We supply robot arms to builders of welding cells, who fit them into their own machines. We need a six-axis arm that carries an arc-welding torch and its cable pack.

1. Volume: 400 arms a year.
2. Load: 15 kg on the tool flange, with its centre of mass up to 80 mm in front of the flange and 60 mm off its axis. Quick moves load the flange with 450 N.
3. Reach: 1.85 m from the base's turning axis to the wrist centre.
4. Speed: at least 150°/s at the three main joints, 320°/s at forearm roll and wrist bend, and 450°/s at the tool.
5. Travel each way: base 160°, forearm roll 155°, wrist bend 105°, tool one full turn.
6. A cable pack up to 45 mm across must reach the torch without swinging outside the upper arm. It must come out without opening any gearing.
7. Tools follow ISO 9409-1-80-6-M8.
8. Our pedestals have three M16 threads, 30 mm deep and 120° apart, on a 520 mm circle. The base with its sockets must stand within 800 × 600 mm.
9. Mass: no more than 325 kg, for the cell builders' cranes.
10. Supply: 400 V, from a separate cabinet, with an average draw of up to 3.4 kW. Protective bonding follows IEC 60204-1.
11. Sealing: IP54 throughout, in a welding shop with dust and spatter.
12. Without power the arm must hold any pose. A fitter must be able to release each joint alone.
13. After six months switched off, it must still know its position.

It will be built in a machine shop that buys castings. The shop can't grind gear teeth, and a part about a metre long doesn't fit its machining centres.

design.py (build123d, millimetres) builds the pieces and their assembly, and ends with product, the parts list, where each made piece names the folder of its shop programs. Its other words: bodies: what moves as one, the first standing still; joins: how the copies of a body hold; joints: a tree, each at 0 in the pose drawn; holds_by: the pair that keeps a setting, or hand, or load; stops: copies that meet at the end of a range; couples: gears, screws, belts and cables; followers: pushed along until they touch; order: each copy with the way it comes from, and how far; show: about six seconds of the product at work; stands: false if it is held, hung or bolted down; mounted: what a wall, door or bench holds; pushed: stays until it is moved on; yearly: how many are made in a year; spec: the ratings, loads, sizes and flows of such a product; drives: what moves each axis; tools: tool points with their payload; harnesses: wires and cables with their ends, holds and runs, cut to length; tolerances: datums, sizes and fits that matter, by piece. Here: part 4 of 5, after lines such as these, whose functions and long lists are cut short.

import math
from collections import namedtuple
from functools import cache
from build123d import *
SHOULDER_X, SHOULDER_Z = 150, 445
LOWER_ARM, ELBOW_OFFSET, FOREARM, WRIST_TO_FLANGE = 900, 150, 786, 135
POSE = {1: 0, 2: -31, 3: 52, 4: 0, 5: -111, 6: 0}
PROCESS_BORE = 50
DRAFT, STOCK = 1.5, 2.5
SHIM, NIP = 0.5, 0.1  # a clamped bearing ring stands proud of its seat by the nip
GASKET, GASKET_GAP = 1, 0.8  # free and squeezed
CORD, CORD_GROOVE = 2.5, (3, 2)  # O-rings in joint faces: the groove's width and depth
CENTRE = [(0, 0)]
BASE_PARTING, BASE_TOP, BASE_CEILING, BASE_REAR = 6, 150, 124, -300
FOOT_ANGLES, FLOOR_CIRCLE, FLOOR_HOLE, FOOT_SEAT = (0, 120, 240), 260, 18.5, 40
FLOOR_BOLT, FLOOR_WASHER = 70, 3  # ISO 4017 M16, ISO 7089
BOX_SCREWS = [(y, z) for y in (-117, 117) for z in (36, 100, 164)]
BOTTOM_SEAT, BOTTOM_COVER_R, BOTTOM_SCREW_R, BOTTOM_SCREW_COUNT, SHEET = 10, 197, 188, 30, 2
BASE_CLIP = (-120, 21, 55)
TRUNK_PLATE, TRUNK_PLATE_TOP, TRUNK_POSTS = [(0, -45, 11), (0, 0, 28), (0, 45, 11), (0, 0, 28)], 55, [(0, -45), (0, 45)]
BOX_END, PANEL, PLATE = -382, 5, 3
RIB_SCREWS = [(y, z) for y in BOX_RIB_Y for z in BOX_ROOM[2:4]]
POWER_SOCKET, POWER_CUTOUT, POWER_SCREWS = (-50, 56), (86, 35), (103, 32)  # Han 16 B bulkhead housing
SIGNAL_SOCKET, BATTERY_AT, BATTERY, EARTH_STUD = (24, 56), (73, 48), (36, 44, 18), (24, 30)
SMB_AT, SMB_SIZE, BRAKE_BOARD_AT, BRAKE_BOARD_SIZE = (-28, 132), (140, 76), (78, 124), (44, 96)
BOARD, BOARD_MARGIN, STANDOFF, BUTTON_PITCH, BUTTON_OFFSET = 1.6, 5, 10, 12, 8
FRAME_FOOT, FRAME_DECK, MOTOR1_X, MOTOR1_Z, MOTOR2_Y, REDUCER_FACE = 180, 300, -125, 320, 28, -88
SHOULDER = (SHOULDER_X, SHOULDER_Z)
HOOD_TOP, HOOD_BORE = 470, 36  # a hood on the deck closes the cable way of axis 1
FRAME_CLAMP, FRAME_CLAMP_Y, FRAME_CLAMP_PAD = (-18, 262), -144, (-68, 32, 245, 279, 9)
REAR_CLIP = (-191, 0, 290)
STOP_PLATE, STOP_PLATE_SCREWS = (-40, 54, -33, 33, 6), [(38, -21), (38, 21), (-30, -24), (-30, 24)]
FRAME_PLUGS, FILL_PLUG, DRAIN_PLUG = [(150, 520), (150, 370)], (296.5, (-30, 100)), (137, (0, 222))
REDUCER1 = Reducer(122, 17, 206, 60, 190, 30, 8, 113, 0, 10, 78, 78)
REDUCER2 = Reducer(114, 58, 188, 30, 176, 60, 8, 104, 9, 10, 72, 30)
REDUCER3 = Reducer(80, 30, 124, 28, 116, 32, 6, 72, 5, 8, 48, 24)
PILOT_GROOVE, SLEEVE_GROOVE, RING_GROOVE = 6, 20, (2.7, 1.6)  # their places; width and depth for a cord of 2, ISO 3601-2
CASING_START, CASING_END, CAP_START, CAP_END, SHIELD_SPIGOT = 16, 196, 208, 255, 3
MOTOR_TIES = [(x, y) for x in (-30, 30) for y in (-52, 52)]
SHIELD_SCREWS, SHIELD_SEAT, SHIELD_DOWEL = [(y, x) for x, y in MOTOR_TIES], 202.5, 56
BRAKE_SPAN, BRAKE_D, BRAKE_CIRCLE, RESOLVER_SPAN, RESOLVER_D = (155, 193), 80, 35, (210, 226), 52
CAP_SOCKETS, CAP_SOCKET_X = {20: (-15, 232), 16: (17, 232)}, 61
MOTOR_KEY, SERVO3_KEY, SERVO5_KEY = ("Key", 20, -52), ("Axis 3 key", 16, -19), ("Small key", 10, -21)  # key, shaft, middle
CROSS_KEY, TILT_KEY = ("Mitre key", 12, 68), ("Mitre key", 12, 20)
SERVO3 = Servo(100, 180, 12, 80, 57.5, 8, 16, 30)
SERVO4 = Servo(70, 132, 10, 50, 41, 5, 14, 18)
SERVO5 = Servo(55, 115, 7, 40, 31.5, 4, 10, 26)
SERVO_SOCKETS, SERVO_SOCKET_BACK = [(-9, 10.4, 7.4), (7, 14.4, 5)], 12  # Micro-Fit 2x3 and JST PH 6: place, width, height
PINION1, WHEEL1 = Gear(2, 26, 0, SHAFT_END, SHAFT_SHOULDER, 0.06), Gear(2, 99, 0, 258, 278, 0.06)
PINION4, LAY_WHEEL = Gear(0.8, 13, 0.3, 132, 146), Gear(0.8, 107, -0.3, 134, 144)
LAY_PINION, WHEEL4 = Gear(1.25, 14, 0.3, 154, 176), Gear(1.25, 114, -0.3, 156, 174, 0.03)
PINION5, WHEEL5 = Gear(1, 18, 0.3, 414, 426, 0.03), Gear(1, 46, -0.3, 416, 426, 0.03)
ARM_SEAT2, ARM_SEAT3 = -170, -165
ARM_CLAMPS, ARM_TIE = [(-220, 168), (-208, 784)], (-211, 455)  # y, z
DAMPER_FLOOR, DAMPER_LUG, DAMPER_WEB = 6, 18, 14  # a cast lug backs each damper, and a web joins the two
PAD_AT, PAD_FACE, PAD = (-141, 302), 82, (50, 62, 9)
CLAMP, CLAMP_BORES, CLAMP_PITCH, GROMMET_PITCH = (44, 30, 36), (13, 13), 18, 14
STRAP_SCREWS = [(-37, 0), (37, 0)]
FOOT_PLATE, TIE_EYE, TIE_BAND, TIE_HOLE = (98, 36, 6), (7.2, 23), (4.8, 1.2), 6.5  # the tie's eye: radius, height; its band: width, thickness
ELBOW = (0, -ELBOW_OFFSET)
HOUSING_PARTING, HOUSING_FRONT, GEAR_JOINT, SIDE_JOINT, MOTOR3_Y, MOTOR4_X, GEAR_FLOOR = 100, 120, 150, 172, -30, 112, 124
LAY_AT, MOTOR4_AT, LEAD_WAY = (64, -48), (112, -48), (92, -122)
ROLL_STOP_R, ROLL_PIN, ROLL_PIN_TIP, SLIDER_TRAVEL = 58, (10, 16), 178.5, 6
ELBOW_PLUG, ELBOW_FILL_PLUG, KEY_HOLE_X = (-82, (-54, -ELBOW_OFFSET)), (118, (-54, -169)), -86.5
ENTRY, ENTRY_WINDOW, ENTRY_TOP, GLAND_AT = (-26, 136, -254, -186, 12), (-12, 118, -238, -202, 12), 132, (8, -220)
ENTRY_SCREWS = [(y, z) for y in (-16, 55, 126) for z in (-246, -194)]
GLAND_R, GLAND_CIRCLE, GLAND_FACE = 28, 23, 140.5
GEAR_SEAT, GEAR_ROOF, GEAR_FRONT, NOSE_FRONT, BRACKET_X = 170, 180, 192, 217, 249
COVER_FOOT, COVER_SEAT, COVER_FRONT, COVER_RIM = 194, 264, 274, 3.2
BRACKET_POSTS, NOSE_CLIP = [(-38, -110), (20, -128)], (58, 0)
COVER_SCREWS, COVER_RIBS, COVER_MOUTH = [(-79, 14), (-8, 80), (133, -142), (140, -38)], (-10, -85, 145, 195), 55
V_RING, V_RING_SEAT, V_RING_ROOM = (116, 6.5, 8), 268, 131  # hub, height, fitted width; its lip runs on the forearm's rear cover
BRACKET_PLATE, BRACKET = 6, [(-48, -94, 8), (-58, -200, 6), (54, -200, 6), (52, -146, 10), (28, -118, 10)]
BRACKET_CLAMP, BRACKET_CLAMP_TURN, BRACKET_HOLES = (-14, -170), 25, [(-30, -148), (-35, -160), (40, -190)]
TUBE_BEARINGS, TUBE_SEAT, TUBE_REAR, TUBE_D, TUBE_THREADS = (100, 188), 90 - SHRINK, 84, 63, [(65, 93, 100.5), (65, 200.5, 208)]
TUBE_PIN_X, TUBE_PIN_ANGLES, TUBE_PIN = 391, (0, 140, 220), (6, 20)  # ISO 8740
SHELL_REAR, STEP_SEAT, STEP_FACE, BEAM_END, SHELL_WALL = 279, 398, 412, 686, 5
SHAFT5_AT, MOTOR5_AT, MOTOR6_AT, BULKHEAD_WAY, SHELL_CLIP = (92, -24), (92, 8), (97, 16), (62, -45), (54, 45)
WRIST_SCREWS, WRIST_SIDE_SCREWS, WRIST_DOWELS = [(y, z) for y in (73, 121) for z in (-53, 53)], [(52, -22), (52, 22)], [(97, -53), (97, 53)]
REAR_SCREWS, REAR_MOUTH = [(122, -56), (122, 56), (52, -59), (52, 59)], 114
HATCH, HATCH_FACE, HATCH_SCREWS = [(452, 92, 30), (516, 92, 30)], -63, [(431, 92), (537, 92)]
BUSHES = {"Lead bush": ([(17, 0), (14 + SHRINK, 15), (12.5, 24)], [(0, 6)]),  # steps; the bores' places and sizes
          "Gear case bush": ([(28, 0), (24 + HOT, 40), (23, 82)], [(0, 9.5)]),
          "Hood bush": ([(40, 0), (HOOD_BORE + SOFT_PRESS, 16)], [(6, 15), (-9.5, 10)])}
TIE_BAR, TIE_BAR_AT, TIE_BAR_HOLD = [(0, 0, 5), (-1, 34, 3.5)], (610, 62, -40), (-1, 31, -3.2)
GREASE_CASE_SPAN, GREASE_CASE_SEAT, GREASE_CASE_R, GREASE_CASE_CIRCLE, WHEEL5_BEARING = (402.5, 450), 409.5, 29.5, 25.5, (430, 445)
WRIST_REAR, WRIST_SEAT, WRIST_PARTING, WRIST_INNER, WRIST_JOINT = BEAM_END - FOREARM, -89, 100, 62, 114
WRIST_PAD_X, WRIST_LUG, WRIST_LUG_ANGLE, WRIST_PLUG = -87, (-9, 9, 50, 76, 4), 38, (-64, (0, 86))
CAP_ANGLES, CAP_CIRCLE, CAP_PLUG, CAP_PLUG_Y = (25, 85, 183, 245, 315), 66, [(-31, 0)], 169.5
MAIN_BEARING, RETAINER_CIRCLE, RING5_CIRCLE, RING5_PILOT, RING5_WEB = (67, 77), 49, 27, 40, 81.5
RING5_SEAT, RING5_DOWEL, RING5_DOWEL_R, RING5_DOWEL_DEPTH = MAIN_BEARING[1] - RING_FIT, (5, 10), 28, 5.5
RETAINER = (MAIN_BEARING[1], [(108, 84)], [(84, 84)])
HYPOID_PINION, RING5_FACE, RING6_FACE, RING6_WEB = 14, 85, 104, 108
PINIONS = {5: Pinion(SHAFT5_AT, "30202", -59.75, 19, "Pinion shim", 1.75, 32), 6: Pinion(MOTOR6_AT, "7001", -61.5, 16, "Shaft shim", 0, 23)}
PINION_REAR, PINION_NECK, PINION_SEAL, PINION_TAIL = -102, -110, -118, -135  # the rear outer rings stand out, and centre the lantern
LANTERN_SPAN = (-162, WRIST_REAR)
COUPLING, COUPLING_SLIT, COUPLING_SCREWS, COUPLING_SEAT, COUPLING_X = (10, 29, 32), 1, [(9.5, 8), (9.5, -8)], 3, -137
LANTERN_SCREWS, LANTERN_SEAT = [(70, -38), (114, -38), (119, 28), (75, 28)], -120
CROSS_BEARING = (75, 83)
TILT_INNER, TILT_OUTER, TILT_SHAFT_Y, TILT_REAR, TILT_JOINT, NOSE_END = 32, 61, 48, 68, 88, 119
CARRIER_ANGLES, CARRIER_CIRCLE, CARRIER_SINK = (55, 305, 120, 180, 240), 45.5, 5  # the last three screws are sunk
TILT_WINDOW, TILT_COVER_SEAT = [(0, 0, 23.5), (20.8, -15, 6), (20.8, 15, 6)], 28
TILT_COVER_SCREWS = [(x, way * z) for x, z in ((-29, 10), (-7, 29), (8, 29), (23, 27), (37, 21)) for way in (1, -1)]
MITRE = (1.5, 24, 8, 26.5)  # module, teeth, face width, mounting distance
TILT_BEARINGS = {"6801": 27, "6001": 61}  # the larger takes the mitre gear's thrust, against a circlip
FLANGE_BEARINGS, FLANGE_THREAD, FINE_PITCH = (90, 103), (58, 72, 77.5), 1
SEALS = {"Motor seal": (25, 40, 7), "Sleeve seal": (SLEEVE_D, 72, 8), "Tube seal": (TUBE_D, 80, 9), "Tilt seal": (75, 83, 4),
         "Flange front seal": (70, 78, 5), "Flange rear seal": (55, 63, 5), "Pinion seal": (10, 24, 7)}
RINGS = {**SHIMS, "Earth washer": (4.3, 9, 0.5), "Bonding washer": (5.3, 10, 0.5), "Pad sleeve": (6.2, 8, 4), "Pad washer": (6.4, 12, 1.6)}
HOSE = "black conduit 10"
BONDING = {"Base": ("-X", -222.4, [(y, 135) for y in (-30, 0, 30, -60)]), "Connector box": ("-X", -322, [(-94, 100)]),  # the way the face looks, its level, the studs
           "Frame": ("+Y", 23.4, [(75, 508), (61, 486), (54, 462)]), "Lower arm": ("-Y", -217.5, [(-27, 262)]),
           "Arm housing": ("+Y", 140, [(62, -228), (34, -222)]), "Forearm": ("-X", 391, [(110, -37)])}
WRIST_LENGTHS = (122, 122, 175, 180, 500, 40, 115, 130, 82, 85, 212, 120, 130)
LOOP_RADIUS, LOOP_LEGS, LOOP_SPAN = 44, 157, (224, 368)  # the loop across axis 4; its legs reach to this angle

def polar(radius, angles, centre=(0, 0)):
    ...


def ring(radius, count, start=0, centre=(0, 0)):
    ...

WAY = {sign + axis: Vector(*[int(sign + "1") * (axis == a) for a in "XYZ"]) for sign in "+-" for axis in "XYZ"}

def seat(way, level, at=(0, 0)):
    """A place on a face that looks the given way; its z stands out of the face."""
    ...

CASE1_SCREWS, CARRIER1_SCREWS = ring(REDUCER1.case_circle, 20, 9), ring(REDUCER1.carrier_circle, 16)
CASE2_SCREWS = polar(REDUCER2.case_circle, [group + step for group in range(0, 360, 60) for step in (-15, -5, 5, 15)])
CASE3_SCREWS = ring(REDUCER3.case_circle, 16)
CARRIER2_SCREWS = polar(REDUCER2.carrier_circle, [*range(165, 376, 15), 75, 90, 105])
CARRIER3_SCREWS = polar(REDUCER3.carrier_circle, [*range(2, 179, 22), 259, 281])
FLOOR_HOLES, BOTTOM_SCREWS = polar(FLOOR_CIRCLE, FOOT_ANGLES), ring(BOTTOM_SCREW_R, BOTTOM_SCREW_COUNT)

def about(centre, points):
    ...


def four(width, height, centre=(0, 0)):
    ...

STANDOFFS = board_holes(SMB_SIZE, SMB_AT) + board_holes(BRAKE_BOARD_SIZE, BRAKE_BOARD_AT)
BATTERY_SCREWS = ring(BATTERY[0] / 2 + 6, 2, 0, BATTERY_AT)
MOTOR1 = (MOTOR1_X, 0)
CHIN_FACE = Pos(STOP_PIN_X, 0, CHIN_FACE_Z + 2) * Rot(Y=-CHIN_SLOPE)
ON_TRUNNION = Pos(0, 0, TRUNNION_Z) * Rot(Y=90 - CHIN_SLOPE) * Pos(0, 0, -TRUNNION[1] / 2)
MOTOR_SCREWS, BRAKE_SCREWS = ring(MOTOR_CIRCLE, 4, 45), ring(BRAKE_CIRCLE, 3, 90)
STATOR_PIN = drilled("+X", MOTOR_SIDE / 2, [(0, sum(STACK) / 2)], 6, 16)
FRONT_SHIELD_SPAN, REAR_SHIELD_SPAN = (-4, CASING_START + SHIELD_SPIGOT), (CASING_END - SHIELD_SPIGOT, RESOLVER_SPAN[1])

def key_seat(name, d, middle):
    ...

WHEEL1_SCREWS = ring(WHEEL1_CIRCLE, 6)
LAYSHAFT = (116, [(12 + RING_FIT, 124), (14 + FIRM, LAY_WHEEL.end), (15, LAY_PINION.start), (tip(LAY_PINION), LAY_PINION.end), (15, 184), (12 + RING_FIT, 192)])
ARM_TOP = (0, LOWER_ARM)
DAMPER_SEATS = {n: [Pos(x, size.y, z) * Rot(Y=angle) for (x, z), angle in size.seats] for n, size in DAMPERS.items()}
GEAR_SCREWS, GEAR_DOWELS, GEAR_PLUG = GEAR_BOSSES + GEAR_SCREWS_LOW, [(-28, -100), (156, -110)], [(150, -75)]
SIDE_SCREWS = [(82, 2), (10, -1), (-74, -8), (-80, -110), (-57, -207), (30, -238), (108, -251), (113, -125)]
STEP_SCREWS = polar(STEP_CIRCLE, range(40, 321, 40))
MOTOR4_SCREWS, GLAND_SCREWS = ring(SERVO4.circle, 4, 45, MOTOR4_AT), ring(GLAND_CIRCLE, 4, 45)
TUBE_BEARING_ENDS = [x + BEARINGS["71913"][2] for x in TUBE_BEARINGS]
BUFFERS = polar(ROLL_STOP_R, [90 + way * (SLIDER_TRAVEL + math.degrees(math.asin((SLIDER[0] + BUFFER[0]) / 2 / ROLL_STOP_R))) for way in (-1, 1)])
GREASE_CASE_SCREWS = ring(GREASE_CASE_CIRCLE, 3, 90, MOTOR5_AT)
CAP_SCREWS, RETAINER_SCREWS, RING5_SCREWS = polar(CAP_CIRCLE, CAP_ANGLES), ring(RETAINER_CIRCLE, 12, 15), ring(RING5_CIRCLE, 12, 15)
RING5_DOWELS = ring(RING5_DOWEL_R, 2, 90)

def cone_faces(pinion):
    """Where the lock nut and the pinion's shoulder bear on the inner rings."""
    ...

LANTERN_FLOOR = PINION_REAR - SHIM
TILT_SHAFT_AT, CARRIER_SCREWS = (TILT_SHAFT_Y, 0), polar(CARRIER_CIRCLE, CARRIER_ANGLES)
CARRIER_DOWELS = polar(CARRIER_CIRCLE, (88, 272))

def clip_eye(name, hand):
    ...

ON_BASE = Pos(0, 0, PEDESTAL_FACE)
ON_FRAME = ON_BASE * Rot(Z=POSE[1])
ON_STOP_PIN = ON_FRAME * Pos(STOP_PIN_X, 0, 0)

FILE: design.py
ON_ARM = ON_FRAME * Pos(SHOULDER_X, 0, SHOULDER_Z) * Rot(Y=POSE[2])
ON_HOUSING = ON_ARM * Pos(0, 0, LOWER_ARM) * Rot(Y=POSE[3]) * Pos(0, 0, ELBOW_OFFSET)
ON_FOREARM = ON_HOUSING * Rot(X=POSE[4])
ON_WRIST = ON_FOREARM * Pos(FOREARM, 0, 0)
ON_TILT = ON_WRIST * Rot(Y=POSE[5])
ON_FLANGE = ON_TILT * Rot(X=POSE[6])
ON_MOTOR = {1: ON_FRAME * seat("+Z", MOTOR1_Z, MOTOR1) * Rot(Z=90), 2: ON_FRAME * seat("+Y", MOTOR2_Y, SHOULDER) * Rot(Z=180),
            3: ON_HOUSING * seat("+Y", MOTOR3_Y, ELBOW), 4: ON_HOUSING * seat("-X", MOTOR4_X, MOTOR4_AT),
            5: ON_FOREARM * seat("-X", STEP_SEAT, MOTOR5_AT) * Rot(Z=90), 6: ON_WRIST * seat("-X", LANTERN_SPAN[0], MOTOR6_AT) * Rot(Z=180)}
ON_PINION = {n: ON_WRIST * seat("+X", 0, pinion.at) * Rot(Z=180 * (n - 5)) for n, pinion in PINIONS.items()}
ON_COUPLING = {n: place * Pos(0, 0, COUPLING_X) for n, place in ON_PINION.items()}
ON_REAR_COUPLING = ON_FOREARM * seat("-X", WHEEL5_BEARING[1] + COUPLING[2] / 2, SHAFT5_AT) * Rot(Z=90)

PLACES, BODIES, JOINS, SCREWS, STUDS = {}, {"base": []}, [], {}, {}


def point(place, *xyz):
    return [round(v, 4) for v in (place * Pos(*xyz)).position]


def heading(place, way):
    way = WAY[way] if isinstance(way, str) else Vector(way).normalized()
    return [round(v, 6) for v in (place * Pos(way)).position - place.position]


def last(name):
    return f"{name}-{len(PLACES[name])}"


def put(name, body, places, way="+Z", travel=60, on=None, join="press"):
    """One step: copies of a piece come from the given way, in the piece's own coordinates, and may be joined to the copy "on"."""
    places, names = places if isinstance(places, list) else [places], []
    for place in places:
        PLACES.setdefault(name, []).append(place)
        names.append(last(name))
    BODIES.setdefault(body, []).extend(names)
    JOINS.extend([copy, on, join] for copy in names if on)
    return {"put": names, "from": heading(places[0], way), "travel": travel}


def led(step, link, *moves):
    """A step whose way in has several straight moves."""
    return {"put": step["put"], "path": [[math.hypot(*move) * v for v in heading(link, move)] for move in moves]}


def screws(name, body, link, way, level, at, d, length, standard="ISO4762"):
    SCREWS[name] = standard, d, length
    return put(name, body, [link * seat(way, level, p) for p in at], travel=length + 2)


def bearing(size, place, way, travel, shaft, housing):
    """shaft and housing are each (body, copy); a ring that floats in its seat has no copy."""
    inner = put(f"Bearing {size} inner ring", shaft[0], place, way, travel, shaft[1])
    outer = put(f"Bearing {size} outer ring", housing[0], place, way, travel, housing[1])
    return {**inner, "put": inner["put"] + outer["put"]}


def keyed(key, body, place, shaft):
    name, _, middle = key
    return put(name, body, place * seat("+X", key_seat(*key).level, (0, middle)), "+Z", 8, shaft)


def coupling(body, place, *shafts):
    """It slips on to the first shaft."""
    step = put("Coupling", body, place, "-Z", 50)
    JOINS.extend([last("Coupling"), shaft, "clamp"] for shaft in shafts)
    return step


def coupling_screws(body, place, at=COUPLING_SCREWS):
    return {**screws("Coupling screw with thread lock", body, place, "+X", COUPLING_SEAT, at, 4, 12), "travel": 55}


def bonding_steps(name, body, link):
    """A ring terminal lies under each spring washer."""
    way, level, at = BONDING[name]
    out = int(way[0] + "1")
    steps = [put("Bonding washer", body, [link * seat(way, level + out, p) for p in at], travel=10), screws("Bonding screw", body, link, way, level + 1.5 * out, at, 5, 10)]
    STUDS[name] = link, steps[1]["put"]
    return steps


def group(name, steps, place, way, travel):
    return [{"group": name, "steps": steps}, {"put": ["@" + name], "from": heading(place, way), "travel": travel}]


def meshing(link, at, other, gear=None):
    """A gear along x at the place "at" turns a tooth to the other; if the gear is named, a gap."""
    angle = math.degrees(math.atan2(other[1] - at[1], other[0] - at[0]))
    return link * seat("+X", 0, at) * Rot(Z=angle + (180 / gear.teeth if gear else 0))


def motor_steps(n, gear):
    at, rotor, shaft = ON_MOTOR[n], f"rotor {n}", f"Motor shaft-{n}"
    return [
        put("Front shield", "frame", at),
        bearing("6205-2RS", at * Pos(0, 0, 4), "+Z", 30, (rotor, shaft), ("frame", f"Front shield-{n}")),
        # a tube backs the inner ring through the seal's empty seat while the shaft is pressed in
        *group(f"rotor {n}", [put("Motor shaft", rotor, at), put("Rotor", rotor, at, "+Z", 200, shaft)], at, "+Z", 100),
        put("Motor seal", "frame", at * seat("-Z", FRONT_SHIELD_SPAN[0] + SEALS["Motor seal"][2]), "+Z", 75, f"Front shield-{n}"),  # its lip looks at the oil
        *group(f"stator {n}", [
            put("Motor casing", "frame", at),
            put("Stator", "frame", at, "-Z", 150, f"Motor casing-{n}"),
            put("Dowel", "frame", at * Pos(0, SHIELD_DOWEL, CASING_END - 10), "+Z", 20, f"Motor casing-{n}"),
            put("Dowel", "frame", at * seat("+X", STATOR_PIN.level - STATOR_PIN.depth, STATOR_PIN.at[0]), "+Z", 20, f"Motor casing-{n}")], at, "+Z", 230),
        screws("Front shield screw", "frame", at, "-Z", 6, MOTOR_TIES, 5, 20),
        *group(f"brake {n}", [
            put("Rear shield", "frame", at),
            put("Motor shim", "frame", at * Pos(0, 0, BRAKE_SPAN[1] + 14), "-Z", 20),
            bearing("6204", at * Pos(0, 0, BRAKE_SPAN[1]), "-Z", 20, (rotor, shaft), ("frame", f"Rear shield-{n}")),
            # the brake's hub is pressed on the shaft first, and its disc floats on the hub's splines
            {**put("Brake", "frame", at, "-Z"), "put": [f"Brake-{n}"] + put("Brake disc", rotor, at, on=shaft)["put"]},
            screws("Brake screw", "frame", at, "+Z", CAP_START, BRAKE_SCREWS, 5, 25)], at, "+Z", 90),
        screws("Rear shield screw with thread lock", "frame", at, "+Z", SHIELD_SEAT, SHIELD_SCREWS, 5, 16),
        keyed(MOTOR_KEY, rotor, at, shaft),
        put(gear, rotor, at, "-Z", 40, shaft),  # it goes on warm, while the shaft's bare rear end stands on the anvil: the bearings take no force
        {**put("Resolver", "frame", at, "+Z", 30, f"Rear shield-{n}", "glue"), "put": [f"Resolver-{n}"] + put("Resolver rotor", rotor, at, on=shaft)["put"]},
        put("Motor cap gasket", "frame", at * Pos(0, 0, CAP_START)),
        *group(f"motor cap {n}", [
            put("Motor cap", "frame", at),
            put("Motor power socket", "frame", at * seat("+X", CAP_SOCKET_X, CAP_SOCKETS[20])),
            put("Resolver socket", "frame", at * seat("+X", CAP_SOCKET_X, CAP_SOCKETS[16]))], at, "+Z", 60),
        screws("Motor cap screw with thread lock", "frame", at, "+Z", CAP_END - 9, MOTOR_TIES, 5, 60),
        put("Motor O-ring", "frame", at * Pos(0, 0, 1.5), "-Z", 80),
    ]


def reducer_steps(n, body, case, carrier, travel):
    return group(f"reducer {n}", [
        {"put": put(f"Axis {n} reducer case", body, case)["put"] + put(f"Axis {n} reducer carrier", "lower arm", carrier)["put"]},
        put(f"Axis {n} O-ring", body, case * Pos(0, 0, -PILOT_GROOVE), "-Z")], case, "+Z", travel)


def shoulder_steps():
    axis1, axis2 = seat("-Z", FRAME_FOOT), seat("-Y", REDUCER_FACE)
    return [
        put("Base", "base", ON_BASE),
        put("Guide bushing", "base", [ON_BASE * seat("+Z", 0, at) for at in FLOOR_HOLES[1:]], "-Z", 20, "Base-1"),
        put("Cable liner", "base", ON_BASE),
        put("Cable sleeve", "base", ON_BASE, on="Base-1"),
        *group("frame", [
            put("Frame", "frame", ON_FRAME),
            put("Cable hood", "frame", ON_FRAME, "-Z", 310, "Frame-1"),
            put("Sleeve seal", "frame", ON_FRAME * seat("-Z", 307.5), "+Z", 150, "Frame-1"),
            *group("reducer 1", [
                {"put": put("Axis 1 reducer case", "frame", ON_FRAME * axis1)["put"] + put("Axis 1 reducer carrier", "base", ON_BASE * axis1)["put"]},
                put("Sleeve O-ring", "base", ON_BASE * axis1 * Pos(0, 0, SLEEVE_GROOVE), "+Z", 20),
                put("Axis 1 O-ring", "frame", ON_FRAME * axis1 * Pos(0, 0, -PILOT_GROOVE), "-Z", 130),
                *group("centre gear", [
                    put("Axis 1 centre gear", "centre gear", ON_FRAME),
                    put("Axis 1 wheel", "centre gear", ON_FRAME * Rot(Z=180)),
                    screws("Wheel screw with thread lock", "centre gear", ON_FRAME, "+Z", WHEEL1.end, WHEEL1_SCREWS, 6, 30),
                    # it is pressed on while the gear stands on the anvil; its outer ring floats in the frame, and goes in without force
                    bearing("61814", ON_FRAME * seat("+Z", 288), "+Z", 20, ("centre gear", "Axis 1 centre gear-1"), ("frame", None))], ON_FRAME, "+Z", 80)], ON_FRAME, "-Z", 140),
            screws("Axis 1 case screw", "frame", ON_FRAME, "-Z", FRAME_FOOT - REDUCER1.flange, CASE1_SCREWS, 8, 35),
            *group("stop pin", [put("Stop pin", "stop pin", ON_STOP_PIN), put("Trunnion", "stop pin", ON_STOP_PIN * ON_TRUNNION, "+Z", 70, "Stop pin-1")], ON_FRAME, "-Z", 70),
            {**put("Stop pin plate", "frame", ON_FRAME * CHIN_FACE * seat("-Z", 0), travel=130), "from": heading(ON_FRAME, "-Z")},
            screws("Stop plate screw with thread lock", "frame", ON_FRAME * CHIN_FACE, "-Z", -PLATE, STOP_PLATE_SCREWS, 6, 12, "ISO7380")], ON_FRAME, "+Z", 200),
        screws("Axis 1 carrier screw", "base", ON_BASE, "-Z", BASE_CEILING, CARRIER1_SCREWS, 10, 45),
        *group("motor 1", motor_steps(1, "Axis 1 pinion"), ON_MOTOR[1], "+Z", 100),
        screws("Motor screw", "frame", ON_MOTOR[1], "+Z", CASING_START, MOTOR_SCREWS, 8, 30),
        *group("motor 2", motor_steps(2, "Axis 2 input gear"), ON_MOTOR[2], "+Z", 200),
        screws("Motor screw", "frame", ON_MOTOR[2], "+Z", CASING_START, MOTOR_SCREWS, 8, 30),
        *reducer_steps(2, "frame", ON_FRAME * seat("-Y", REDUCER_FACE, SHOULDER), ON_ARM * axis2, 120),
        screws("Axis 2 case screw", "frame", ON_FRAME, "-Y", REDUCER_FACE - REDUCER2.flange + REDUCER2.sink, about(SHOULDER, CASE2_SCREWS), 8, 65),
        put("Oil plug", "frame", [ON_FRAME * seat("+Y", MOTOR2_Y, at) for at in FRAME_PLUGS] + [ON_FRAME * seat("+Y", *DRAIN_PLUG)], travel=12),
        put("Oil plug", "frame", ON_FRAME * seat("+Z", *FILL_PLUG), travel=12),
        *group("lower arm", [
            put("Lower arm", "lower arm", ON_ARM),
            *[step for n, seats in DAMPER_SEATS.items() for place in seats for step in (
                put(f"Axis {n} damper", "lower arm", ON_ARM * place),
                screws("Damper screw with thread lock", "lower arm", ON_ARM * place, "+Z", DAMPER_FLOOR, CENTRE, 6, 16))],
            put("Arm pad", "lower arm", ON_ARM * seat("+X", PAD_FACE, PAD_AT)),
            put("Pad sleeve", "lower arm", ON_ARM * seat("+X", PAD_FACE, PAD_AT)),
            put("Pad washer", "lower arm", ON_ARM * seat("+X", PAD_FACE + 4, PAD_AT)),
            screws("Pad screw with thread lock", "lower arm", ON_ARM, "+X", PAD_FACE + 4 + RINGS["Pad washer"][2], [PAD_AT], 6, 16, "ISO7380")], ON_ARM, "-Y", 100),
        screws("Axis 2 carrier screw", "lower arm", ON_ARM, "-Y", ARM_SEAT2, CARRIER2_SCREWS, 10, 40),
    ]


def elbow_steps():
    link, body, casting, axis3 = ON_HOUSING, "arm housing", "Arm housing-1", seat("-Y", REDUCER_FACE, ARM_TOP)
    tube_4, layshaft = ("forearm", "Axis 4 tube-1"), ("layshaft", "Layshaft-1")
    return [
        *group("elbow", [
            put("Arm housing", body, link),
            *group("motor 3", [
                {"put": put("Axis 3 motor", body, ON_MOTOR[3])["put"] + put("Axis 3 motor rotor", "rotor 3", ON_MOTOR[3])["put"]},
                put("Motor 3 O-ring", body, ON_MOTOR[3] * Pos(0, 0, 1), "-Z"),
                keyed(SERVO3_KEY, "rotor 3", ON_MOTOR[3], "Axis 3 motor rotor-1"),
                put("Axis 3 input gear", "rotor 3", ON_MOTOR[3], "-Z", 40, "Axis 3 motor rotor-1", "glue")], link, "+Y", 300),
            screws("Axis 3 motor screw", body, ON_MOTOR[3], "+Z", SERVO3.flange, ring(SERVO3.circle, 4, 45), 8, 25),
            *reducer_steps(3, body, link * seat("-Y", REDUCER_FACE, ELBOW), ON_ARM * axis3, 80),
            screws("Axis 3 case screw", body, link, "-Y", REDUCER_FACE - REDUCER3.flange + REDUCER3.sink, about(ELBOW, CASE3_SCREWS), 6, 40),
            put("Oil plug", body, link * seat("-X", *ELBOW_PLUG)),
            put("Oil plug", body, link * seat("+X", *ELBOW_FILL_PLUG)),
            bearing("71913", link * seat("+X", TUBE_BEARINGS[0]), "+Z", 70, tube_4, (body, casting)),  # into the warmed casting
            put("Tube circlip", body, link * seat("+X", TUBE_BEARING_ENDS[0])),
            *group("gear train", [  # tube and layshaft are lowered together, in mesh, into the warmed casting
                put("Axis 4 tube", "forearm", ON_FOREARM * seat("+X", 0)),
                put("Tube shim", "forearm", ON_FOREARM * seat("+X", TUBE_BEARING_ENDS[0]), "-Z", 40),
                put("Axis 4 wheel", "forearm", meshing(ON_FOREARM, (0, 0), LAY_AT, WHEEL4), "+Z", 270, "Axis 4 tube-1"),
                put("Roll stop pin", "forearm", ON_FOREARM * seat("+X", ROLL_PIN_TIP - ROLL_PIN[1], (0, -ROLL_STOP_R)), "+Z", 20, "Axis 4 wheel-1"),
                *group("layshaft", [  # wheel and bearings are pressed on at the bench; the upper bearing floats in the cover
                    put("Layshaft", "layshaft", meshing(link, LAY_AT, (0, 0))),
                    put("Layshaft wheel", "layshaft", meshing(link, LAY_AT, MOTOR4_AT, LAY_WHEEL), "-Z", 40, "Layshaft-1"),
                    bearing("6001", link * seat("+X", LAYSHAFT[0], LAY_AT), "-Z", 12, layshaft, (body, casting)),
                    bearing("6001", link * seat("+X", 184, LAY_AT), "+Z", 12, layshaft, (body, None))], link, (0, *LAY_AT), 50)], link, "+X", 120),
            put("Shaft shim", body, link * seat("+X", 192, LAY_AT)),
            put("Gear case O-ring", body, link * seat("+X", GEAR_JOINT - CORD / 2), travel=280),
            put("Dowel", body, [link * seat("+X", GEAR_JOINT - 8, at) for at in GEAR_DOWELS], "+Z", 20, casting),
            *group("gear cover", [
                put("Gear cover", body, link),
                bearing("71913", link * seat("+X", TUBE_BEARINGS[1]), "-Z", 60, tube_4, (body, "Gear cover-1")),
                put("Tube circlip", body, link * seat("-X", TUBE_BEARINGS[1])),
                put("Roll stop buffer", body, [link * seat("+X", GEAR_ROOF, at) for at in BUFFERS], "-Z", 50, "Gear cover-1", "glue"),
                put("Stop slider", "stop slider", link, "-X")], link, "+X", 280),
            screws("Gear cover screw", body, link, "+X", GEAR_SEAT, GEAR_SCREWS, 8, 35),
            put("Oil plug", body, link * seat("+X", GEAR_FRONT, GEAR_PLUG[0])),
            *[put("Tube nut", "forearm", ON_FOREARM * seat(*face), "+Z", travel, tube_4[1], "glue") for *face, travel in (("+X", TUBE_BEARING_ENDS[1], 220), ("-X", TUBE_BEARINGS[0], 25))],
            put("Tube seal", body, link * seat("+X", TUBE_REAR), "-Z", 16, casting),
            put("Tube seal", body, link * seat("-X", NOSE_FRONT + 0.5), "-Z", 220, "Gear cover-1"),
            {"group": "motor 4", "steps": [
                {"put": put("Axis 4 motor", body, ON_MOTOR[4])["put"] + put("Axis 4 motor rotor", "rotor 4", ON_MOTOR[4])["put"]},
                put("Motor 4 O-ring", body, ON_MOTOR[4] * Pos(0, 0, 1), "-Z"),
                put("Axis 4 pinion", "rotor 4", meshing(link, MOTOR4_AT, LAY_AT), "+Z", 30, "Axis 4 motor rotor-1", "glue")]},
            led({"put": ["@motor 4"]}, link, (-40, 0, 0), (0, 130, 0)),  # it is shifted into mesh, and then screwed down
            screws("Axis 4 motor screw with thread sealant", body, link, "-X", MOTOR4_X - SERVO4.flange, MOTOR4_SCREWS, 5, 20),
            put("Oil plug", body, [link * seat("-X", KEY_HOLE_X, at) for at in MOTOR4_SCREWS]),
            put("Tube cover", "forearm", ON_FOREARM * seat("+X", 0), "+Z", 200, tube_4[1]),
            put("Gear case bush", body, ON_GEAR_BUSH, "-Z", 90, "Gear cover-1"),
            put("Lead clip", body, ON_NOSE_CLIP),
            screws("Small screw with thread lock", body, ON_NOSE_CLIP, "+Z", 2, CENTRE, 4, 10),
            put("Tube flange", "forearm", ON_FOREARM * seat("+X", 0), "+Z", 60, "Axis 4 tube-1"),
            *[put("Grooved pin", "forearm", ON_FOREARM * Rot(X=a) * seat("+Y", PROCESS_BORE / 2 + 0.5, (TUBE_PIN_X, 0)), "+Z", 25, "Tube flange-1") for a in TUBE_PIN_ANGLES]], link, "+Y", 100),
        screws("Axis 3 carrier screw", "lower arm", ON_ARM, "-Y", ARM_SEAT3, about(ARM_TOP, CARRIER3_SCREWS), 8, 60),
    ]

def tilt_steps():
    link, arm, nose, shaft = ON_TILT, ("tilt", "Tilt arm-1"), ("tilt", "Flange housing-1"), ("tilt shaft", "Tilt shaft-1")
    along, flange, cross = link * seat("+X", 0, TILT_SHAFT_AT), ("flange", "Tool flange-1"), ("cross shaft", "Cross shaft-1")
    across, spindle = link * seat("+Y", 0) * Rot(Z=180 / MITRE[1]), ON_FLANGE * seat("+X", 0)
    return [
        put("Tilt arm", "tilt", link),
        put("Seal sleeve", "tilt", link * seat("+Y", 0), "+Z", 30, arm[1]),
        put("Ring gear dowel", "tilt", [link * seat("+Y", RING5_SEAT - RING5_DOWEL_DEPTH, at) for at in RING5_DOWELS], "+Z", 20, arm[1]),
        put("Flange rear seal", "tilt", link * seat("+X", 66), "+Z", 30, arm[1]),
        *group("cross shaft", [
            put("Cross shaft", "cross shaft", across),
            bearing("6001", link * seat("+Y", CROSS_BEARING[0]), "-Z", 30, cross, arm),
            put("Mitre shim", "cross shaft", link * seat("+Y", CROSS_BEARING[0] - SHIM), "-Z", 30),
            keyed(CROSS_KEY, "cross shaft", across, cross[1])], link, "+Y", 40),
        put("Mitre gear", "cross shaft", across * Pos(0, 0, TILT_SHAFT_Y), "-Z", 60, cross[1]),
        led(put("Mitre gear", "tilt shaft", along, on=shaft[1]), link, (0, -50, 0)),  # it is laid into mesh, and the shaft is pressed through it
        *group("tilt shaft", [
            put("Tilt shaft", "tilt shaft", along),
            put("Tilt circlip", "tilt", along * Pos(0, 0, TILT_BEARINGS["6001"] + 8), "-Z", 70),
            bearing("6001", along * Pos(0, 0, TILT_BEARINGS["6001"]), "-Z", 70, shaft, arm),
            put("Tilt spacer", "tilt shaft", along, "-Z", 70),
            bearing("6801", along * Pos(0, 0, TILT_BEARINGS["6801"]), "-Z", 30, shaft, arm),
            put("Mitre shim", "tilt shaft", along * Pos(0, 0, MITRE[3]), "-Z", 30),
            keyed(TILT_KEY, "tilt shaft", along, shaft[1])], link, "+X", 100),
        *group("flange", [  # its joint face is too narrow for a groove, and takes liquid flange sealant
            put("Flange housing", "tilt", link),
            bearing("71812", link * seat("+X", FLANGE_BEARINGS[1]), "+Z", 30, flange, nose),
            put("Flange front seal", "tilt", link * seat("-X", NOSE_END), "-Z", 20, nose[1]),
            put("Tool flange", "flange", spindle, "+Z", 70),
            put("Flange spacer", "flange", spindle, "-Z", 50),
            bearing("71812", link * seat("+X", FLANGE_BEARINGS[0]), "-Z", 50, flange, nose),
            put("Axis 6 wheel", "flange", meshing(ON_FLANGE, (0, 0), TILT_SHAFT_AT), "-Z", 40, flange[1]),
            put("Flange nut", "flange", spindle, "-Z", 20, flange[1], "glue")], link, "+X", 50),
        screws("Flange housing screw", "tilt", link, "-X", TILT_REAR, CARRIER_SCREWS[:2], 5, 30),
        screws("Flange housing screw", "tilt", link, "-X", TILT_REAR + CARRIER_SINK, CARRIER_SCREWS[2:], 5, 30),
        put("Dowel", "tilt", [link * seat("+X", TILT_JOINT - 8, at) for at in CARRIER_DOWELS], "-Z", 30, arm[1]),
    ]


def hypoid_pinion_steps(n, body):
    pinion, place, name = PINIONS[n], ON_PINION[n], f"Axis {n} hypoid pinion"
    shaft, housing, (rear, face) = (body, name + "-1"), ("forearm", "Wrist housing-1"), cone_faces(pinion)
    return [
        put(pinion.shim, "forearm", place * Pos(0, 0, pinion.floor - SHIM), "-Z"),
        *group(f"pinion {n}", [
            put(name, body, place),
            bearing(pinion.bearing, place * seat("-Z", face), "+Z", 80, shaft, housing),
            put(f"Axis {n} pinion spacer", "forearm", place, "-Z", 80),
            bearing(pinion.bearing, place * seat("+Z", rear), "-Z", 50, shaft, housing),
            put(pinion.shim, "forearm", place * Pos(0, 0, LANTERN_FLOOR), "-Z", 40),
            put(f"Axis {n} lock nut", body, place * seat("-Z", rear), "+Z", 40)], place, "-Z", 100),
        put(f"Pinion {n} O-ring", "forearm", place * Pos(0, 0, WRIST_REAR + 0.6), "-Z", 40),
    ]


def wrist_steps():
    link, body, housing = ON_WRIST, "forearm", ("forearm", "Wrist housing-1")
    extension, on_axis = ON_FOREARM * seat("+X", 0, SHAFT5_AT), ON_TILT * seat("+Y", 0)
    return [
        put("Wrist housing", body, link),
        put("Tilt seal", body, link * seat("+Y", WRIST_INNER), "-Z", 20, housing[1]),
        bearing("SX011814", link * seat("+Y", MAIN_BEARING[0]), "+Z", 70, ("tilt", "Tilt arm-1"), housing),
        put("Bearing retainer", body, link * seat("+Y", 0)),
        screws("Retainer screw with thread lock", body, link, "+Y", RETAINER[1][0][1], RETAINER_SCREWS, 4, 16),
        *group("tilt", tilt_steps(), link, "-Y", 120),
        put("Axis 5 ring shim", "tilt", on_axis * Pos(0, 0, MAIN_BEARING[1]), "+Z", 90),
        put("Axis 5 hypoid ring", "tilt", on_axis, "+Z", 90),
        screws("Ring gear screw with thread lock", "tilt", ON_TILT, "+Y", RING5_WEB, RING5_SCREWS, 4, 12),
        *hypoid_pinion_steps(5, "extension shaft"),
        *hypoid_pinion_steps(6, "rotor 6"),
        put("Axis 6 ring shim", "cross shaft", on_axis * Pos(0, 0, RING6_WEB - SHIM)),
        put("Axis 6 hypoid ring", "cross shaft", on_axis, "+Z", 60, "Cross shaft-1"),  # an anvil backs the shaft through the tilt arm's open window
        bearing("6001", link * seat("+Y", 140), "+Z", 20, ("cross shaft", "Cross shaft-1"), (body, None)),  # it floats in the cap
        put("Shaft shim", body, link * seat("+Y", 148)),
        put("Wrist O-ring", body, link * seat("+Y", WRIST_JOINT - CORD / 2)),
        put("Wrist cap", body, link, "+Y"),
        screws("Cover screw with thread lock", body, link, "+Y", WRIST_JOINT + 6, CAP_SCREWS, 5, 16),
        put("Tilt gasket", "tilt", ON_TILT * seat("-Y", TILT_INNER)),
        put("Tilt cover", "tilt", ON_TILT, "-Y"),
        screws("Small screw with thread lock", "tilt", ON_TILT, "-Y", TILT_COVER_SEAT, TILT_COVER_SCREWS, 4, 10),
        put("Oil plug", body, link * seat("+Y", CAP_PLUG_Y, CAP_PLUG[0])),
        put("Oil plug", body, link * seat("-Z", *WRIST_PLUG)),
        *group("lantern", [
            put("Motor lantern", body, link),
            put("Pinion seal", body, [place * Pos(0, 0, PINION_SEAL) for place in ON_PINION.values()], "+Z", 30, "Motor lantern-1")], link, "-X", 60),
        {**screws("Lantern screw with thread lock", body, link, "-X", LANTERN_SEAT, LANTERN_SCREWS, 4, 30), "travel": 75},
        coupling("extension shaft", ON_COUPLING[5], "Axis 5 hypoid pinion-1", "Extension shaft-1"),
        coupling("rotor 6", ON_COUPLING[6], "Axis 6 hypoid pinion-1", "Wrist motor rotor-1"),
        {**put("Wrist motor", body, ON_MOTOR[6]), "put": ["Wrist motor-1"] + put("Wrist motor rotor", "rotor 6", ON_MOTOR[6])["put"]},
        screws("Wrist motor screw", body, ON_MOTOR[6], "+Z", SERVO5.flange, ring(SERVO5.circle, 4, 45), 4, 16),
        put("Extension shaft", "extension shaft", extension, "-Z", 160),
        coupling_screws("extension shaft", ON_COUPLING[5]),
        coupling_screws("rotor 6", ON_COUPLING[6]),
    ]


def forearm_steps():
    link, body, wrist, case = ON_FOREARM, "forearm", wrist_steps(), "Axis 5 gear case-1"
    return [
        *group("forearm", [
            put("Forearm", body, link),
            {"group": "gear case", "steps": [
                put("Axis 5 gear case", body, link),
                *group("wheel 5", [
                    put("Axis 5 wheel", "extension shaft", meshing(link, SHAFT5_AT, MOTOR5_AT, WHEEL5)),
                    bearing("6205-2RS", link * seat("+X", WHEEL5_BEARING[0], SHAFT5_AT), "+Z", 40, ("extension shaft", "Axis 5 wheel-1"), (body, case)),
                    coupling("extension shaft", ON_REAR_COUPLING, "Axis 5 wheel-1", "Extension shaft-1"),
                    coupling_screws("extension shaft", ON_REAR_COUPLING, COUPLING_SCREWS[:1])], link, "+X", 50),
                put("Wheel circlip", body, link * seat("+X", WHEEL5_BEARING[1], SHAFT5_AT), "+Z", 40)]},
            led({"put": ["@gear case"]}, link, (30, 0, 0), (0, 0, 7.5), (270, 0, 0)),
            screws("Gear case screw with thread lock", body, link, "-X", STEP_SEAT, GREASE_CASE_SCREWS, 4, 20, "ISO10642"),
            put("Lead bush", body, ON_LEAD_BUSH, "-Z", 40, "Forearm-1"),
            put("Lead clip", body, ON_SHELL_CLIP, travel=20),
            screws("Small screw with thread lock", body, ON_SHELL_CLIP, "+Z", 2, CENTRE, 4, 10),
            led(put("Tie bar", body, ON_TIE_BAR), link, (20, 0, 0), (0, 25, 15), (100, 0, 0)),
            screws("Small screw with thread lock", body, ON_TIE_BAR, "+Z", SHEET, CENTRE, 4, 10),
            *bonding_steps("Forearm", body, link),
            put("Motor 5 O-ring", body, link * seat("-X", GREASE_CASE_SPAN[0] - 1, MOTOR5_AT), travel=140),
            *group("motor 5", [
                {"put": put("Wrist motor", body, ON_MOTOR[5])["put"] + put("Wrist motor rotor", "rotor 5", ON_MOTOR[5])["put"]},
                keyed(SERVO5_KEY, "rotor 5", ON_MOTOR[5], "Wrist motor rotor-2"),
                put("Axis 5 pinion", "rotor 5", meshing(link, MOTOR5_AT, SHAFT5_AT), "+Z", 20, "Wrist motor rotor-2", "glue")], link, "-X", 170),
            screws("Wrist motor screw", body, ON_MOTOR[5], "+Z", SERVO5.flange, ring(SERVO5.circle, 4, 45), 4, 16),
            put("Dowel", body, [link * seat("+X", BEAM_END - 8, at) for at in WRIST_DOWELS], "+Z", 20, "Forearm-1"),
            *group("wrist", wrist, link, "+X", 300),  # the extension shaft slips into its coupling, where a hand guides it through the hatch
            screws("Wrist screw", body, ON_WRIST, "+X", WRIST_SEAT, WRIST_SCREWS, 6, 25),
            screws("Wrist screw", body, ON_WRIST, "+X", WRIST_PAD_X, WRIST_SIDE_SCREWS, 6, 25),
            coupling_screws("extension shaft", ON_REAR_COUPLING, COUPLING_SCREWS[1:]),  # through the hatch
            put("Forearm rear cover", body, link * seat("-X", SHELL_REAR)),
            screws("Rear cover screw with thread lock", body, link, "-X", SHELL_REAR - PLATE, REAR_SCREWS, 4, 10, "ISO10642"),
            # The cable cover comes with the forearm. While both are held 110 off, the bush and the clip lie open
            *group("cable cover", [
                put("Cable cover", "arm housing", ON_HOUSING),
                put("Loop drum", "arm housing", ON_HOUSING * seat("+X", 0), "+Z", 60, "Cable cover-1"),
                put("V-ring", "arm housing", ON_HOUSING * seat("+X", V_RING_SEAT), "+Z", 20, "Cable cover-1"),
                put("Cable cover O-ring", "arm housing", ON_HOUSING * seat("+X", COVER_FOOT + CORD / 2), "-Z", 20)], link, "-X", 100)], link, "+X", 240),
        led(screws("Step screw", body, link, "+X", STEP_FACE, STEP_SCREWS, 8, 25), link, (100, 0, 0), (0, -150, 0)),
        *[led(screws("Cable cover screw", "arm housing", ON_HOUSING, "+X", COVER_SEAT, pair, 5, 80), ON_HOUSING, (85, 0, 0), (0, out, 0))
          for pair, out in ((COVER_SCREWS[:2], -250), (COVER_SCREWS[2:], 150))],
        put("Hatch gasket", body, link * Pos(0, 0, HATCH_FACE - GASKET), "-Z"),
        put("Hatch", body, link * Pos(0, 0, -GASKET_GAP), "-Z"),
        {**screws("Hatch screw with thread lock", body, link, "-Z", HATCH_FACE - GASKET_GAP - 6, HATCH_SCREWS, 4, 14), "travel": 60},
    ]


ON_BASE_CLIP = ON_BASE * seat("-Z", BASE_CLIP[2], BASE_CLIP[:2])
ON_HOOD_BUSH = ON_FRAME * seat("-Z", HOOD_TOP)
ON_BASE_BUSH = ON_BASE * seat("+Z", TRUNK_PLATE_TOP - PANEL) * Rot(Z=180)
ON_REAR_CLIP = ON_FRAME * seat("-X", REAR_CLIP[0], REAR_CLIP[1:])
ON_NOSE_CLIP = ON_HOUSING * seat("+X", NOSE_FRONT, NOSE_CLIP) * Rot(Z=90)
ON_SHELL_CLIP = ON_FOREARM * seat("-X", STEP_SEAT - 22, SHELL_CLIP) * Rot(Z=55)
ON_TIE_BAR = ON_FOREARM * seat("+X", TIE_BAR_AT[0], TIE_BAR_AT[1:])
ON_CLAMP = [("frame", ON_FRAME * seat("-Y", FRAME_CLAMP_Y, FRAME_CLAMP)), *[("lower arm", ON_ARM * seat("-Y", y - SHEET, (0, z))) for y, z in ARM_CLAMPS],
            ("arm housing", ON_HOUSING * seat("-X", BRACKET_X, BRACKET_CLAMP) * Rot(Z=-BRACKET_CLAMP_TURN))]
ON_GROMMET = ON_HOUSING * seat("+X", HOUSING_FRONT + 2 + GASKET_GAP, GLAND_AT)
ON_TIE = ON_ARM * seat("-Y", ARM_TIE[0], (0, ARM_TIE[1]))
ON_GEAR_BUSH = ON_HOUSING * seat("-X", GEAR_FRONT, LEAD_WAY) * Rot(Z=90)
ON_LEAD_BUSH = ON_FOREARM * seat("+X", STEP_SEAT - STOCK, BULKHEAD_WAY)
ON_PLATE = ON_BASE * seat("+X", BOX_END - PANEL)


def clamp_steps(body, place, screw="Clamp screw with thread lock", length=12):
    middle = place * Pos(0, 0, CLAMP[2] / 2)
    return [put("Clamp half", body, middle * Rot(X=180), "-Z", 20), put("Clamp half", body, middle, "+Z", 20), put("Clamp strap", body, place, "+Z", 45),
            screws(screw, body, place, "+Z", SHEET, STRAP_SCREWS, 6, length)]


def harness_steps():
    housing = ON_HOUSING
    return [
        *bonding_steps("Base", "base", ON_BASE), *bonding_steps("Frame", "frame", ON_FRAME),
        *bonding_steps("Lower arm", "lower arm", ON_ARM), *bonding_steps("Arm housing", "arm housing", housing),
        put("Trunk clip", "base", ON_BASE_CLIP),
        screws("Clamp screw with thread lock", "base", ON_BASE_CLIP, "+Z", 2, CENTRE, 6, 12),
        put("Hood bush", "frame", ON_HOOD_BUSH, "-Z", 20, "Cable hood-1"),
        put("Trunk plate", "base", ON_BASE_BUSH, "-Z"),
        screws("Bracket screw with thread lock", "base", ON_BASE_BUSH, "-Z", 0, TRUNK_POSTS, 6, 16),
        put("Hood bush", "base", ON_BASE_BUSH, "-Z", 20, "Trunk plate-1"),
        put("Rear clip", "frame", ON_REAR_CLIP),
        screws("Clamp screw with thread lock", "frame", ON_REAR_CLIP, "+Z", 2, CENTRE, 6, 12),
        put("Cable tie", "lower arm", ON_TIE, "+Z", 20, "Lower arm-1"),
        put("Clamp foot plate", "lower arm", [place * Pos(0, 0, -SHEET) for _, place in ON_CLAMP[1:3]]),
        *[step for clamp in ON_CLAMP[:3] for step in clamp_steps(*clamp)],
        put("Entry gasket", "arm housing", housing * seat("+X", HOUSING_FRONT + 2)),
        put("Entry cover", "arm housing", housing * Pos(GASKET_GAP, 0, 0), "+X"),
        screws("Cover screw with thread lock", "arm housing", housing, "+X", ENTRY_TOP + GASKET_GAP - 3, ENTRY_SCREWS, 5, 16),
        put("Grommet", "arm housing", ON_GROMMET, "+Z", 30, "Entry cover-1", "snap"),
        put("Gland plate", "arm housing", housing * seat("+X", GLAND_FACE + GASKET_GAP, GLAND_AT), "+Z", 20),
        screws("Small screw with thread lock", "arm housing", housing, "+X", GLAND_FACE + GASKET_GAP + SHEET, about(GLAND_AT, GLAND_SCREWS), 4, 10),
        *group("bracket", [put("Cable bracket", "arm housing", housing * seat("+X", BRACKET_X)), *clamp_steps(*ON_CLAMP[3], "Short clamp screw with thread lock", 8)], housing, "+X", 60),
        screws("Bracket screw with thread lock", "arm housing", housing, "+X", BRACKET_X + BRACKET_PLATE, BRACKET_POSTS, 6, 16),
        put("Box gasket", "base", ON_BASE * seat("+X", BASE_REAR - GASKET), "-Z"),
        put("Connector box", "base", ON_BASE, "-X"),
        *bonding_steps("Connector box", "base", ON_BASE),
        put("Box gasket", "base", ON_BASE * seat("+X", BOX_END + GASKET_GAP - GASKET), "-Z"),
        *group("connector plate", [
            put("Connector plate", "base", ON_PLATE),
            put("Standoff", "base", [ON_PLATE * Pos(at) for at in STANDOFFS], "-Z", 20, "Connector plate-1"),
            put("Power socket", "base", ON_BASE * seat("-X", BOX_END - PANEL, POWER_SOCKET)),
            screws("Panel screw with thread lock", "base", ON_BASE, "-X", BOX_END - PANEL - 4, four(*POWER_SCREWS, POWER_SOCKET), 4, 8),
            put("Signal socket", "base", ON_BASE * seat("-X", BOX_END - PANEL, SIGNAL_SOCKET)),
            put("Socket nut", "base", ON_BASE * seat("+X", BOX_END, SIGNAL_SOCKET)),
            put("Measurement board", "base", ON_PLATE * Pos(*SMB_AT, STANDOFF)),
            put("Brake release board", "base", ON_BASE * seat("-X", BOX_END - PANEL + STANDOFF + BOARD, BRAKE_BOARD_AT), "-Z"),
            screws("Board screw", "base", ON_PLATE, "+Z", STANDOFF + BOARD, STANDOFFS, 3, 8),
            put("Button membrane", "base", ON_BASE * seat("-X", BOX_END - PANEL, about(BRAKE_BOARD_AT, [(BUTTON_OFFSET, 0)])[0]), on="Connector plate-1", join="glue"),
            put("Battery", "base", ON_BASE * seat("+X", BOX_END, BATTERY_AT)),
            screws("Battery screw with nylon patch", "base", ON_BASE, "+X", BOX_END + 3, BATTERY_SCREWS, 4, 8),
            put("Earth washer", "base", ON_BASE * seat("+X", BOX_END + 1, EARTH_STUD), travel=10),
            screws("Earth screw", "base", ON_BASE, "+X", BOX_END + 1.5, [EARTH_STUD], 4, 6)], ON_BASE, "-X", 80),
        screws("Box screw with thread lock", "base", ON_BASE, "-X", BOX_END - PANEL, BOX_SCREWS, 6, 100),
        screws("Rib screw with thread lock", "base", ON_BASE, "-X", BOX_END - PANEL, RIB_SCREWS, 4, 14),
        put("Side gasket", "arm housing", housing * seat("-Y", SIDE_JOINT + GASKET), "-Z"),
        put("Side cover", "arm housing", housing * Pos(0, GASKET_GAP, 0), "+Y"),
        screws("Cover screw with thread lock", "arm housing", housing, "+Y", SIDE_JOINT + GASKET_GAP + 6, SIDE_SCREWS, 5, 16),
        put("Bottom gasket", "base", ON_BASE * seat("-Z", BOTTOM_SEAT), travel=30),
        put("Bottom cover", "base", ON_BASE * seat("-Z", BOTTOM_SEAT - GASKET_GAP), travel=30),
        screws("Bottom screw with thread lock", "base", ON_BASE, "-Z", BOTTOM_SEAT - GASKET_GAP - SHEET, BOTTOM_SCREWS, 5, 10, "ISO7380"),
        *[led(put(name, "base", ON_BASE * seat("+Z", z, at)), ON_BASE, (0, 0, 80), (*at, 0)) for at in FLOOR_HOLES for name, z in (("Floor washer", FOOT_SEAT), ("Floor bolt", FOOT_SEAT + FLOOR_WASHER))],
    ]


ORDER = shoulder_steps() + elbow_steps() + forearm_steps() + harness_steps()


# ---- Wiring
# Supply rails; but for the battery, they are fused in the controller's cabinet, whose stop button cuts the drives, and opens RELEASE by a contact:
#   six three-phase drive outputs, 400 V, 8 / 8 / 3.5 / 1.5 / 1 / 1 A: power socket, power harness, motors 1 to 6 (5 and 6 by the wrist's harness), each with its earth
#   RELEASE and +24VB, 24 V, 3 A: power socket, brake release board (J2, one output an axis), power harness, brakes 1 to 6; insulated for 600 V, as the phases beside them
#   +24V, 24 V, 0.3 A, and RS-485: signal socket, link harness, measurement board
#   EXC1 and EXC2, 1 V, 10 kHz: measurement board (J1 to J6), signal harness, resolvers 1 to 6, and their sine and cosine back
#   VBAT, 3.6 V, 0.3 mA while the 24 V are off: battery, measurement board, which then excites the resolvers in short bursts and counts on

POWER, SIGNAL = 1, -1  # the two sides of each twin clamp and clip


def way_points(link, *points):
    return [point(link, *p) for p in points]


def wire_end(on, by, place, at, out, row="+Y", **words):
    return {"on": on, "by": by, "at": point(place, *at), "out": heading(place, out), "row": heading(place, row), **words}


def hold(place, at, along, by=None):
    return {"at": point(place, *at), "along": heading(place, along), **({"by": by} if by else {})}


def clip_hold(hand, name, count, place):
    return hold(place, (0, *clip_eye(name, hand)), "+X", f"{name}-{count}")


def bush_hold(hand, name, place, z, along="+Z", count=1):
    return hold(place, (0, BUSHES[name][1][hand == SIGNAL][0], z), along, f"{name}-{count}")


def wrist_holds():
    return {
        "gear case": bush_hold(POWER, "Gear case bush", ON_GEAR_BUSH, 40),
        "nose": clip_hold(POWER, "Lead clip", 1, ON_NOSE_CLIP), "shell": clip_hold(POWER, "Lead clip", 2, ON_SHELL_CLIP),
        "wrist": hold(ON_FOREARM, (366, 54, 0), "-Z"), "bulkhead": bush_hold(POWER, "Lead bush", ON_LEAD_BUSH, 18), "beam": {**hold(ON_TIE_BAR, TIE_BAR_HOLD, "+Y"), "tie": "Tie bar-1", "after": "Tie bar-1"},
    }


def arm_holds(hand):
    return {
        "base": clip_hold(hand, "Trunk clip", 1, ON_BASE_CLIP), "frame": bush_hold(hand, "Hood bush", ON_HOOD_BUSH, 8, "-Z"), "rear": clip_hold(hand, "Rear clip", 1, ON_REAR_CLIP),
        "axis": bush_hold(hand, "Hood bush", ON_BASE_BUSH, 8, count=2), "tie": hold(ON_TIE, (hand * TIE_EYE[0], 0, TIE_EYE[1]), "+Y", "Cable tie-1"),
        **{f"clamp {n}": hold(place, (hand * CLAMP_PITCH / 2, 0, CLAMP[2] / 2), "+Y", f"Clamp half-{2 * n}") for n, (_, place) in enumerate(ON_CLAMP, 1)},
        "grommet": hold(ON_GROMMET, (hand * GROMMET_PITCH / 2, 0, 8.5), "+Z", "Grommet-1"),
        "box": hold(ON_BASE, (-270, -20 * hand, 85 - 15 * hand), "+X"),
        "shoulder": hold(ON_FRAME, (-10 * hand, 55, HOOD_TOP + 45 + 8 * hand), "+Y"),
        "elbow": hold(ON_HOUSING, (74 + 10 * hand, 60, -214), (0, 3, 1)),
    }


def rolling_loop():
    """Out round the axis 4 tube, forward in a half circle, and back: as the forearm rolls, the bend travels half as far."""
    middle, bend = sum(LOOP_SPAN) / 2, (LOOP_SPAN[1] - LOOP_SPAN[0]) / 2
    arc = [(x, LOOP_LEGS + math.degrees(on / LOOP_RADIUS)) for x, on in polar(bend, range(180, -1, -20), (middle, 0))]
    way = [(LOOP_SPAN[0], LOOP_LEGS * k / 3) for k in (1, 2)] + arc + [(LOOP_SPAN[1], LOOP_LEGS * 2 / 3)]
    return [point(ON_HOUSING, x, *polar(LOOP_RADIUS, [angle])[0]) for x, angle in way]


def runner(free):
    """Makes runs, whose stretches take the free lengths in turn."""
    length = iter(free)

    def run(*via, cover=None):
        stretches = [item for k, stop in enumerate(via, 1) for item in ([stop, next(length)] if isinstance(stop, str) and k < len(via) else [stop])]
        return {"via": stretches, "cover": cover} if cover else stretches

    return run


def arm_runs(hand, free):
    """From the connector box, with a loop that lets the plate be drawn out, to motors 1 to 4 and the wrist's plug."""
    s, sleeve, run = 8 * hand, "black sleeve", runner(free)
    branch = sleeve if hand == POWER else None
    return [
        run("box", *way_points(ON_BASE, *[(x, -y * hand, z) for x, y, z in ((-238, 50, 70), (-205, 84, 62), (-172, 50, 52), (-150, 12, 46))]), "base", cover="ties"),
        run("base", *way_points(ON_BASE, (-70, -s, 28), (-28, -s, 20)), "axis", "frame", cover="black braid"),
        run("frame", *way_points(ON_FRAME, (-s / 2, 12 - s, HOOD_TOP + 32 + s)), "shoulder", cover=sleeve),
        run("shoulder", *way_points(ON_FRAME, (-25 - s, 150 - s, 530), (-75 + s, 190 - s, 546)), "motor 1", cover=branch),
        run("shoulder", *way_points(ON_FRAME, (-22 - s, 160, 490 - s), (-20, 240, 450 - 2 * s)), "motor 2", cover=branch),
        run("shoulder", *way_points(ON_FRAME, (-35 - s, 115, 480), (-120, 130, 350 - s), (-195, 70, 272 - s)), "rear",
            *way_points(ON_FRAME, (-195, -78, 254 - s), (-122, -140, 226 - s), (-55 + s, -162, 215 - s)), "clamp 1", cover=HOSE),
        run("clamp 1", *way_points(ON_FRAME, (s + 2, -180, 340 - s), (70 + s, -228, 400 - s), (112 + s, -256, 485)), "clamp 2", cover=HOSE),
        run("clamp 2", "tie", "clamp 3", cover=HOSE),
        run("clamp 3", *way_points(ON_HOUSING, (22 + s, -226, -168 + s), (-10 + s, -212, -100), (45, -190, -42 - s), (150, -140 + s, -48), (215, -62 + s, -110)), "clamp 4", cover=HOSE),
        run("clamp 4", *way_points(ON_HOUSING, (215, 4 + s, -214)), "grommet", cover=HOSE),
        run("grommet", *way_points(ON_HOUSING, (88 + s, 20 + s, -220)), "elbow", cover=sleeve),
        run("elbow", *way_points(ON_HOUSING, (86, 112, -175 + s)), "motor 3", cover=branch),
        run("elbow", *way_points(ON_HOUSING, (78 + s, 120, -170 - s), (66 + s, 158, -110), (30, 176, -55 + s)), "motor 4", cover=branch),
        run("elbow", "wrist plug", cover=branch),
    ]


def wrist_runs():
    """From the plugs behind the side cover, round the tube as one wrapped bundle, to motors 5 and 6."""
    sleeve, run = "black sleeve", runner(WRIST_LENGTHS)
    return [
        run("power plug", "gear case", cover=sleeve), run("signal plug", "gear case", cover=sleeve),
        run("arm housing earth 2", *way_points(ON_HOUSING, (70, 125, -180), (80, 100, -140)), "gear case"),
        run("gear case", *way_points(ON_HOUSING, (228, 82, -102), (226, 52, -50)), "nose", *rolling_loop(), "shell", "wrist", cover="black spiral"),
        run("wrist", *way_points(ON_FOREARM, (355, 62, -32), (330, 84, -32)), "power 5", cover=sleeve),
        run("wrist", *way_points(ON_FOREARM, (355, 62, -32), (330, 100, -32)), "signal 5"),
        run("wrist", *way_points(ON_FOREARM, (368, 58, -28), (382, 68, -35)), "forearm earth 1"),
        run("wrist", *way_points(ON_FOREARM, (372, 57, -34)), "bulkhead", *way_points(ON_FOREARM, (500, 61, -38), (580, 60, -31)), "beam", cover=sleeve),
        run("beam", *way_points(ON_FOREARM, (590, 58, 22), (560, 58, 14)), "power 6", cover=sleeve),
        run("beam", *way_points(ON_FOREARM, (592, 63, 32), (560, 63, 32)), "signal 6"),
    ]


def wrist_plug(hand, out, mates):
    """Half of an inline pair that lies against motor 3, behind the side cover."""
    return wire_end("Axis 3 motor-1", "Micro-Fit 2x6" if hand == POWER else "DF11 2x6", ON_HOUSING, (SERVO3.side / 2 + 6, 92 - 13 * hand, -164), out, "+Y",
                    body="arm housing", mates=mates)


def earth_ends(name, outs, **words):
    """outs: the way that the wire leaves, by the stud's number; a terminal's barrel is bent up out of a sunk seat."""
    (way, level, at), (link, studs) = BONDING[name], STUDS[name]
    return {f"{name.lower()} earth {k}": wire_end(studs[k - 1], "ring M5", link, seat(way, level, at[k - 1]).position, out, way, **words) for k, out in outs.items()}


def earth_wire(start, end, mm2):
    return ["PE", start, end, f"{mm2} mm2 PTFE flex green-yellow"]


def motor_ends(hand, motors, name="motor"):
    socket, plug, thread, servo_plug = ("Motor power socket", "M17 6", 20, "Micro-Fit 2x3") if hand == POWER else ("Resolver socket", "M12 8", 16, "JST PH 6")
    ends = {f"motor {n}": wire_end(f"{socket}-{n}", plug, ON_MOTOR[n], (CAP_SOCKET_X + 18, *CAP_SOCKETS[thread]), "+X", keyed="numbered sleeves") for n in (1, 2)}
    for n, on, servo in ((3, "Axis 3 motor-1", SERVO3), (4, "Axis 4 motor-1", SERVO4), (5, "Wrist motor-2", SERVO5), (6, "Wrist motor-1", SERVO5)):
        ends[f"motor {n}"] = wire_end(on, servo_plug, ON_MOTOR[n], (servo.side / 2, SERVO_SOCKETS[hand == SIGNAL][0], servo.length - SERVO_SOCKET_BACK), "+X")
    for n, after in ((5, "Wrist motor screw-5"), (6, "Wrist motor screw-1")):
        ends[f"motor {n}"].update(exit=heading(ON_MOTOR[n], "-Z"), after=after)
    return {f"{name} {n}": ends[f"motor {n}"] for n in motors}


PHASES = (("U", "brown"), ("V", "black"), ("W", "grey"))
RESOLVER_CORES = ("red", "black", "yellow", "blue", "green", "white")


def resolver_nets(n):
    return f"EXC{(n + 2) // 3}", "GND", f"SIN{n}", "VMID", f"COS{n}", "VMID"


def arm_end(n):
    """Where the arm's harnesses end for a motor, and the number of pins there before its own."""
    return ("wrist plug", 6 * (n - 5)) if n > 4 else (f"motor {n}", 0)
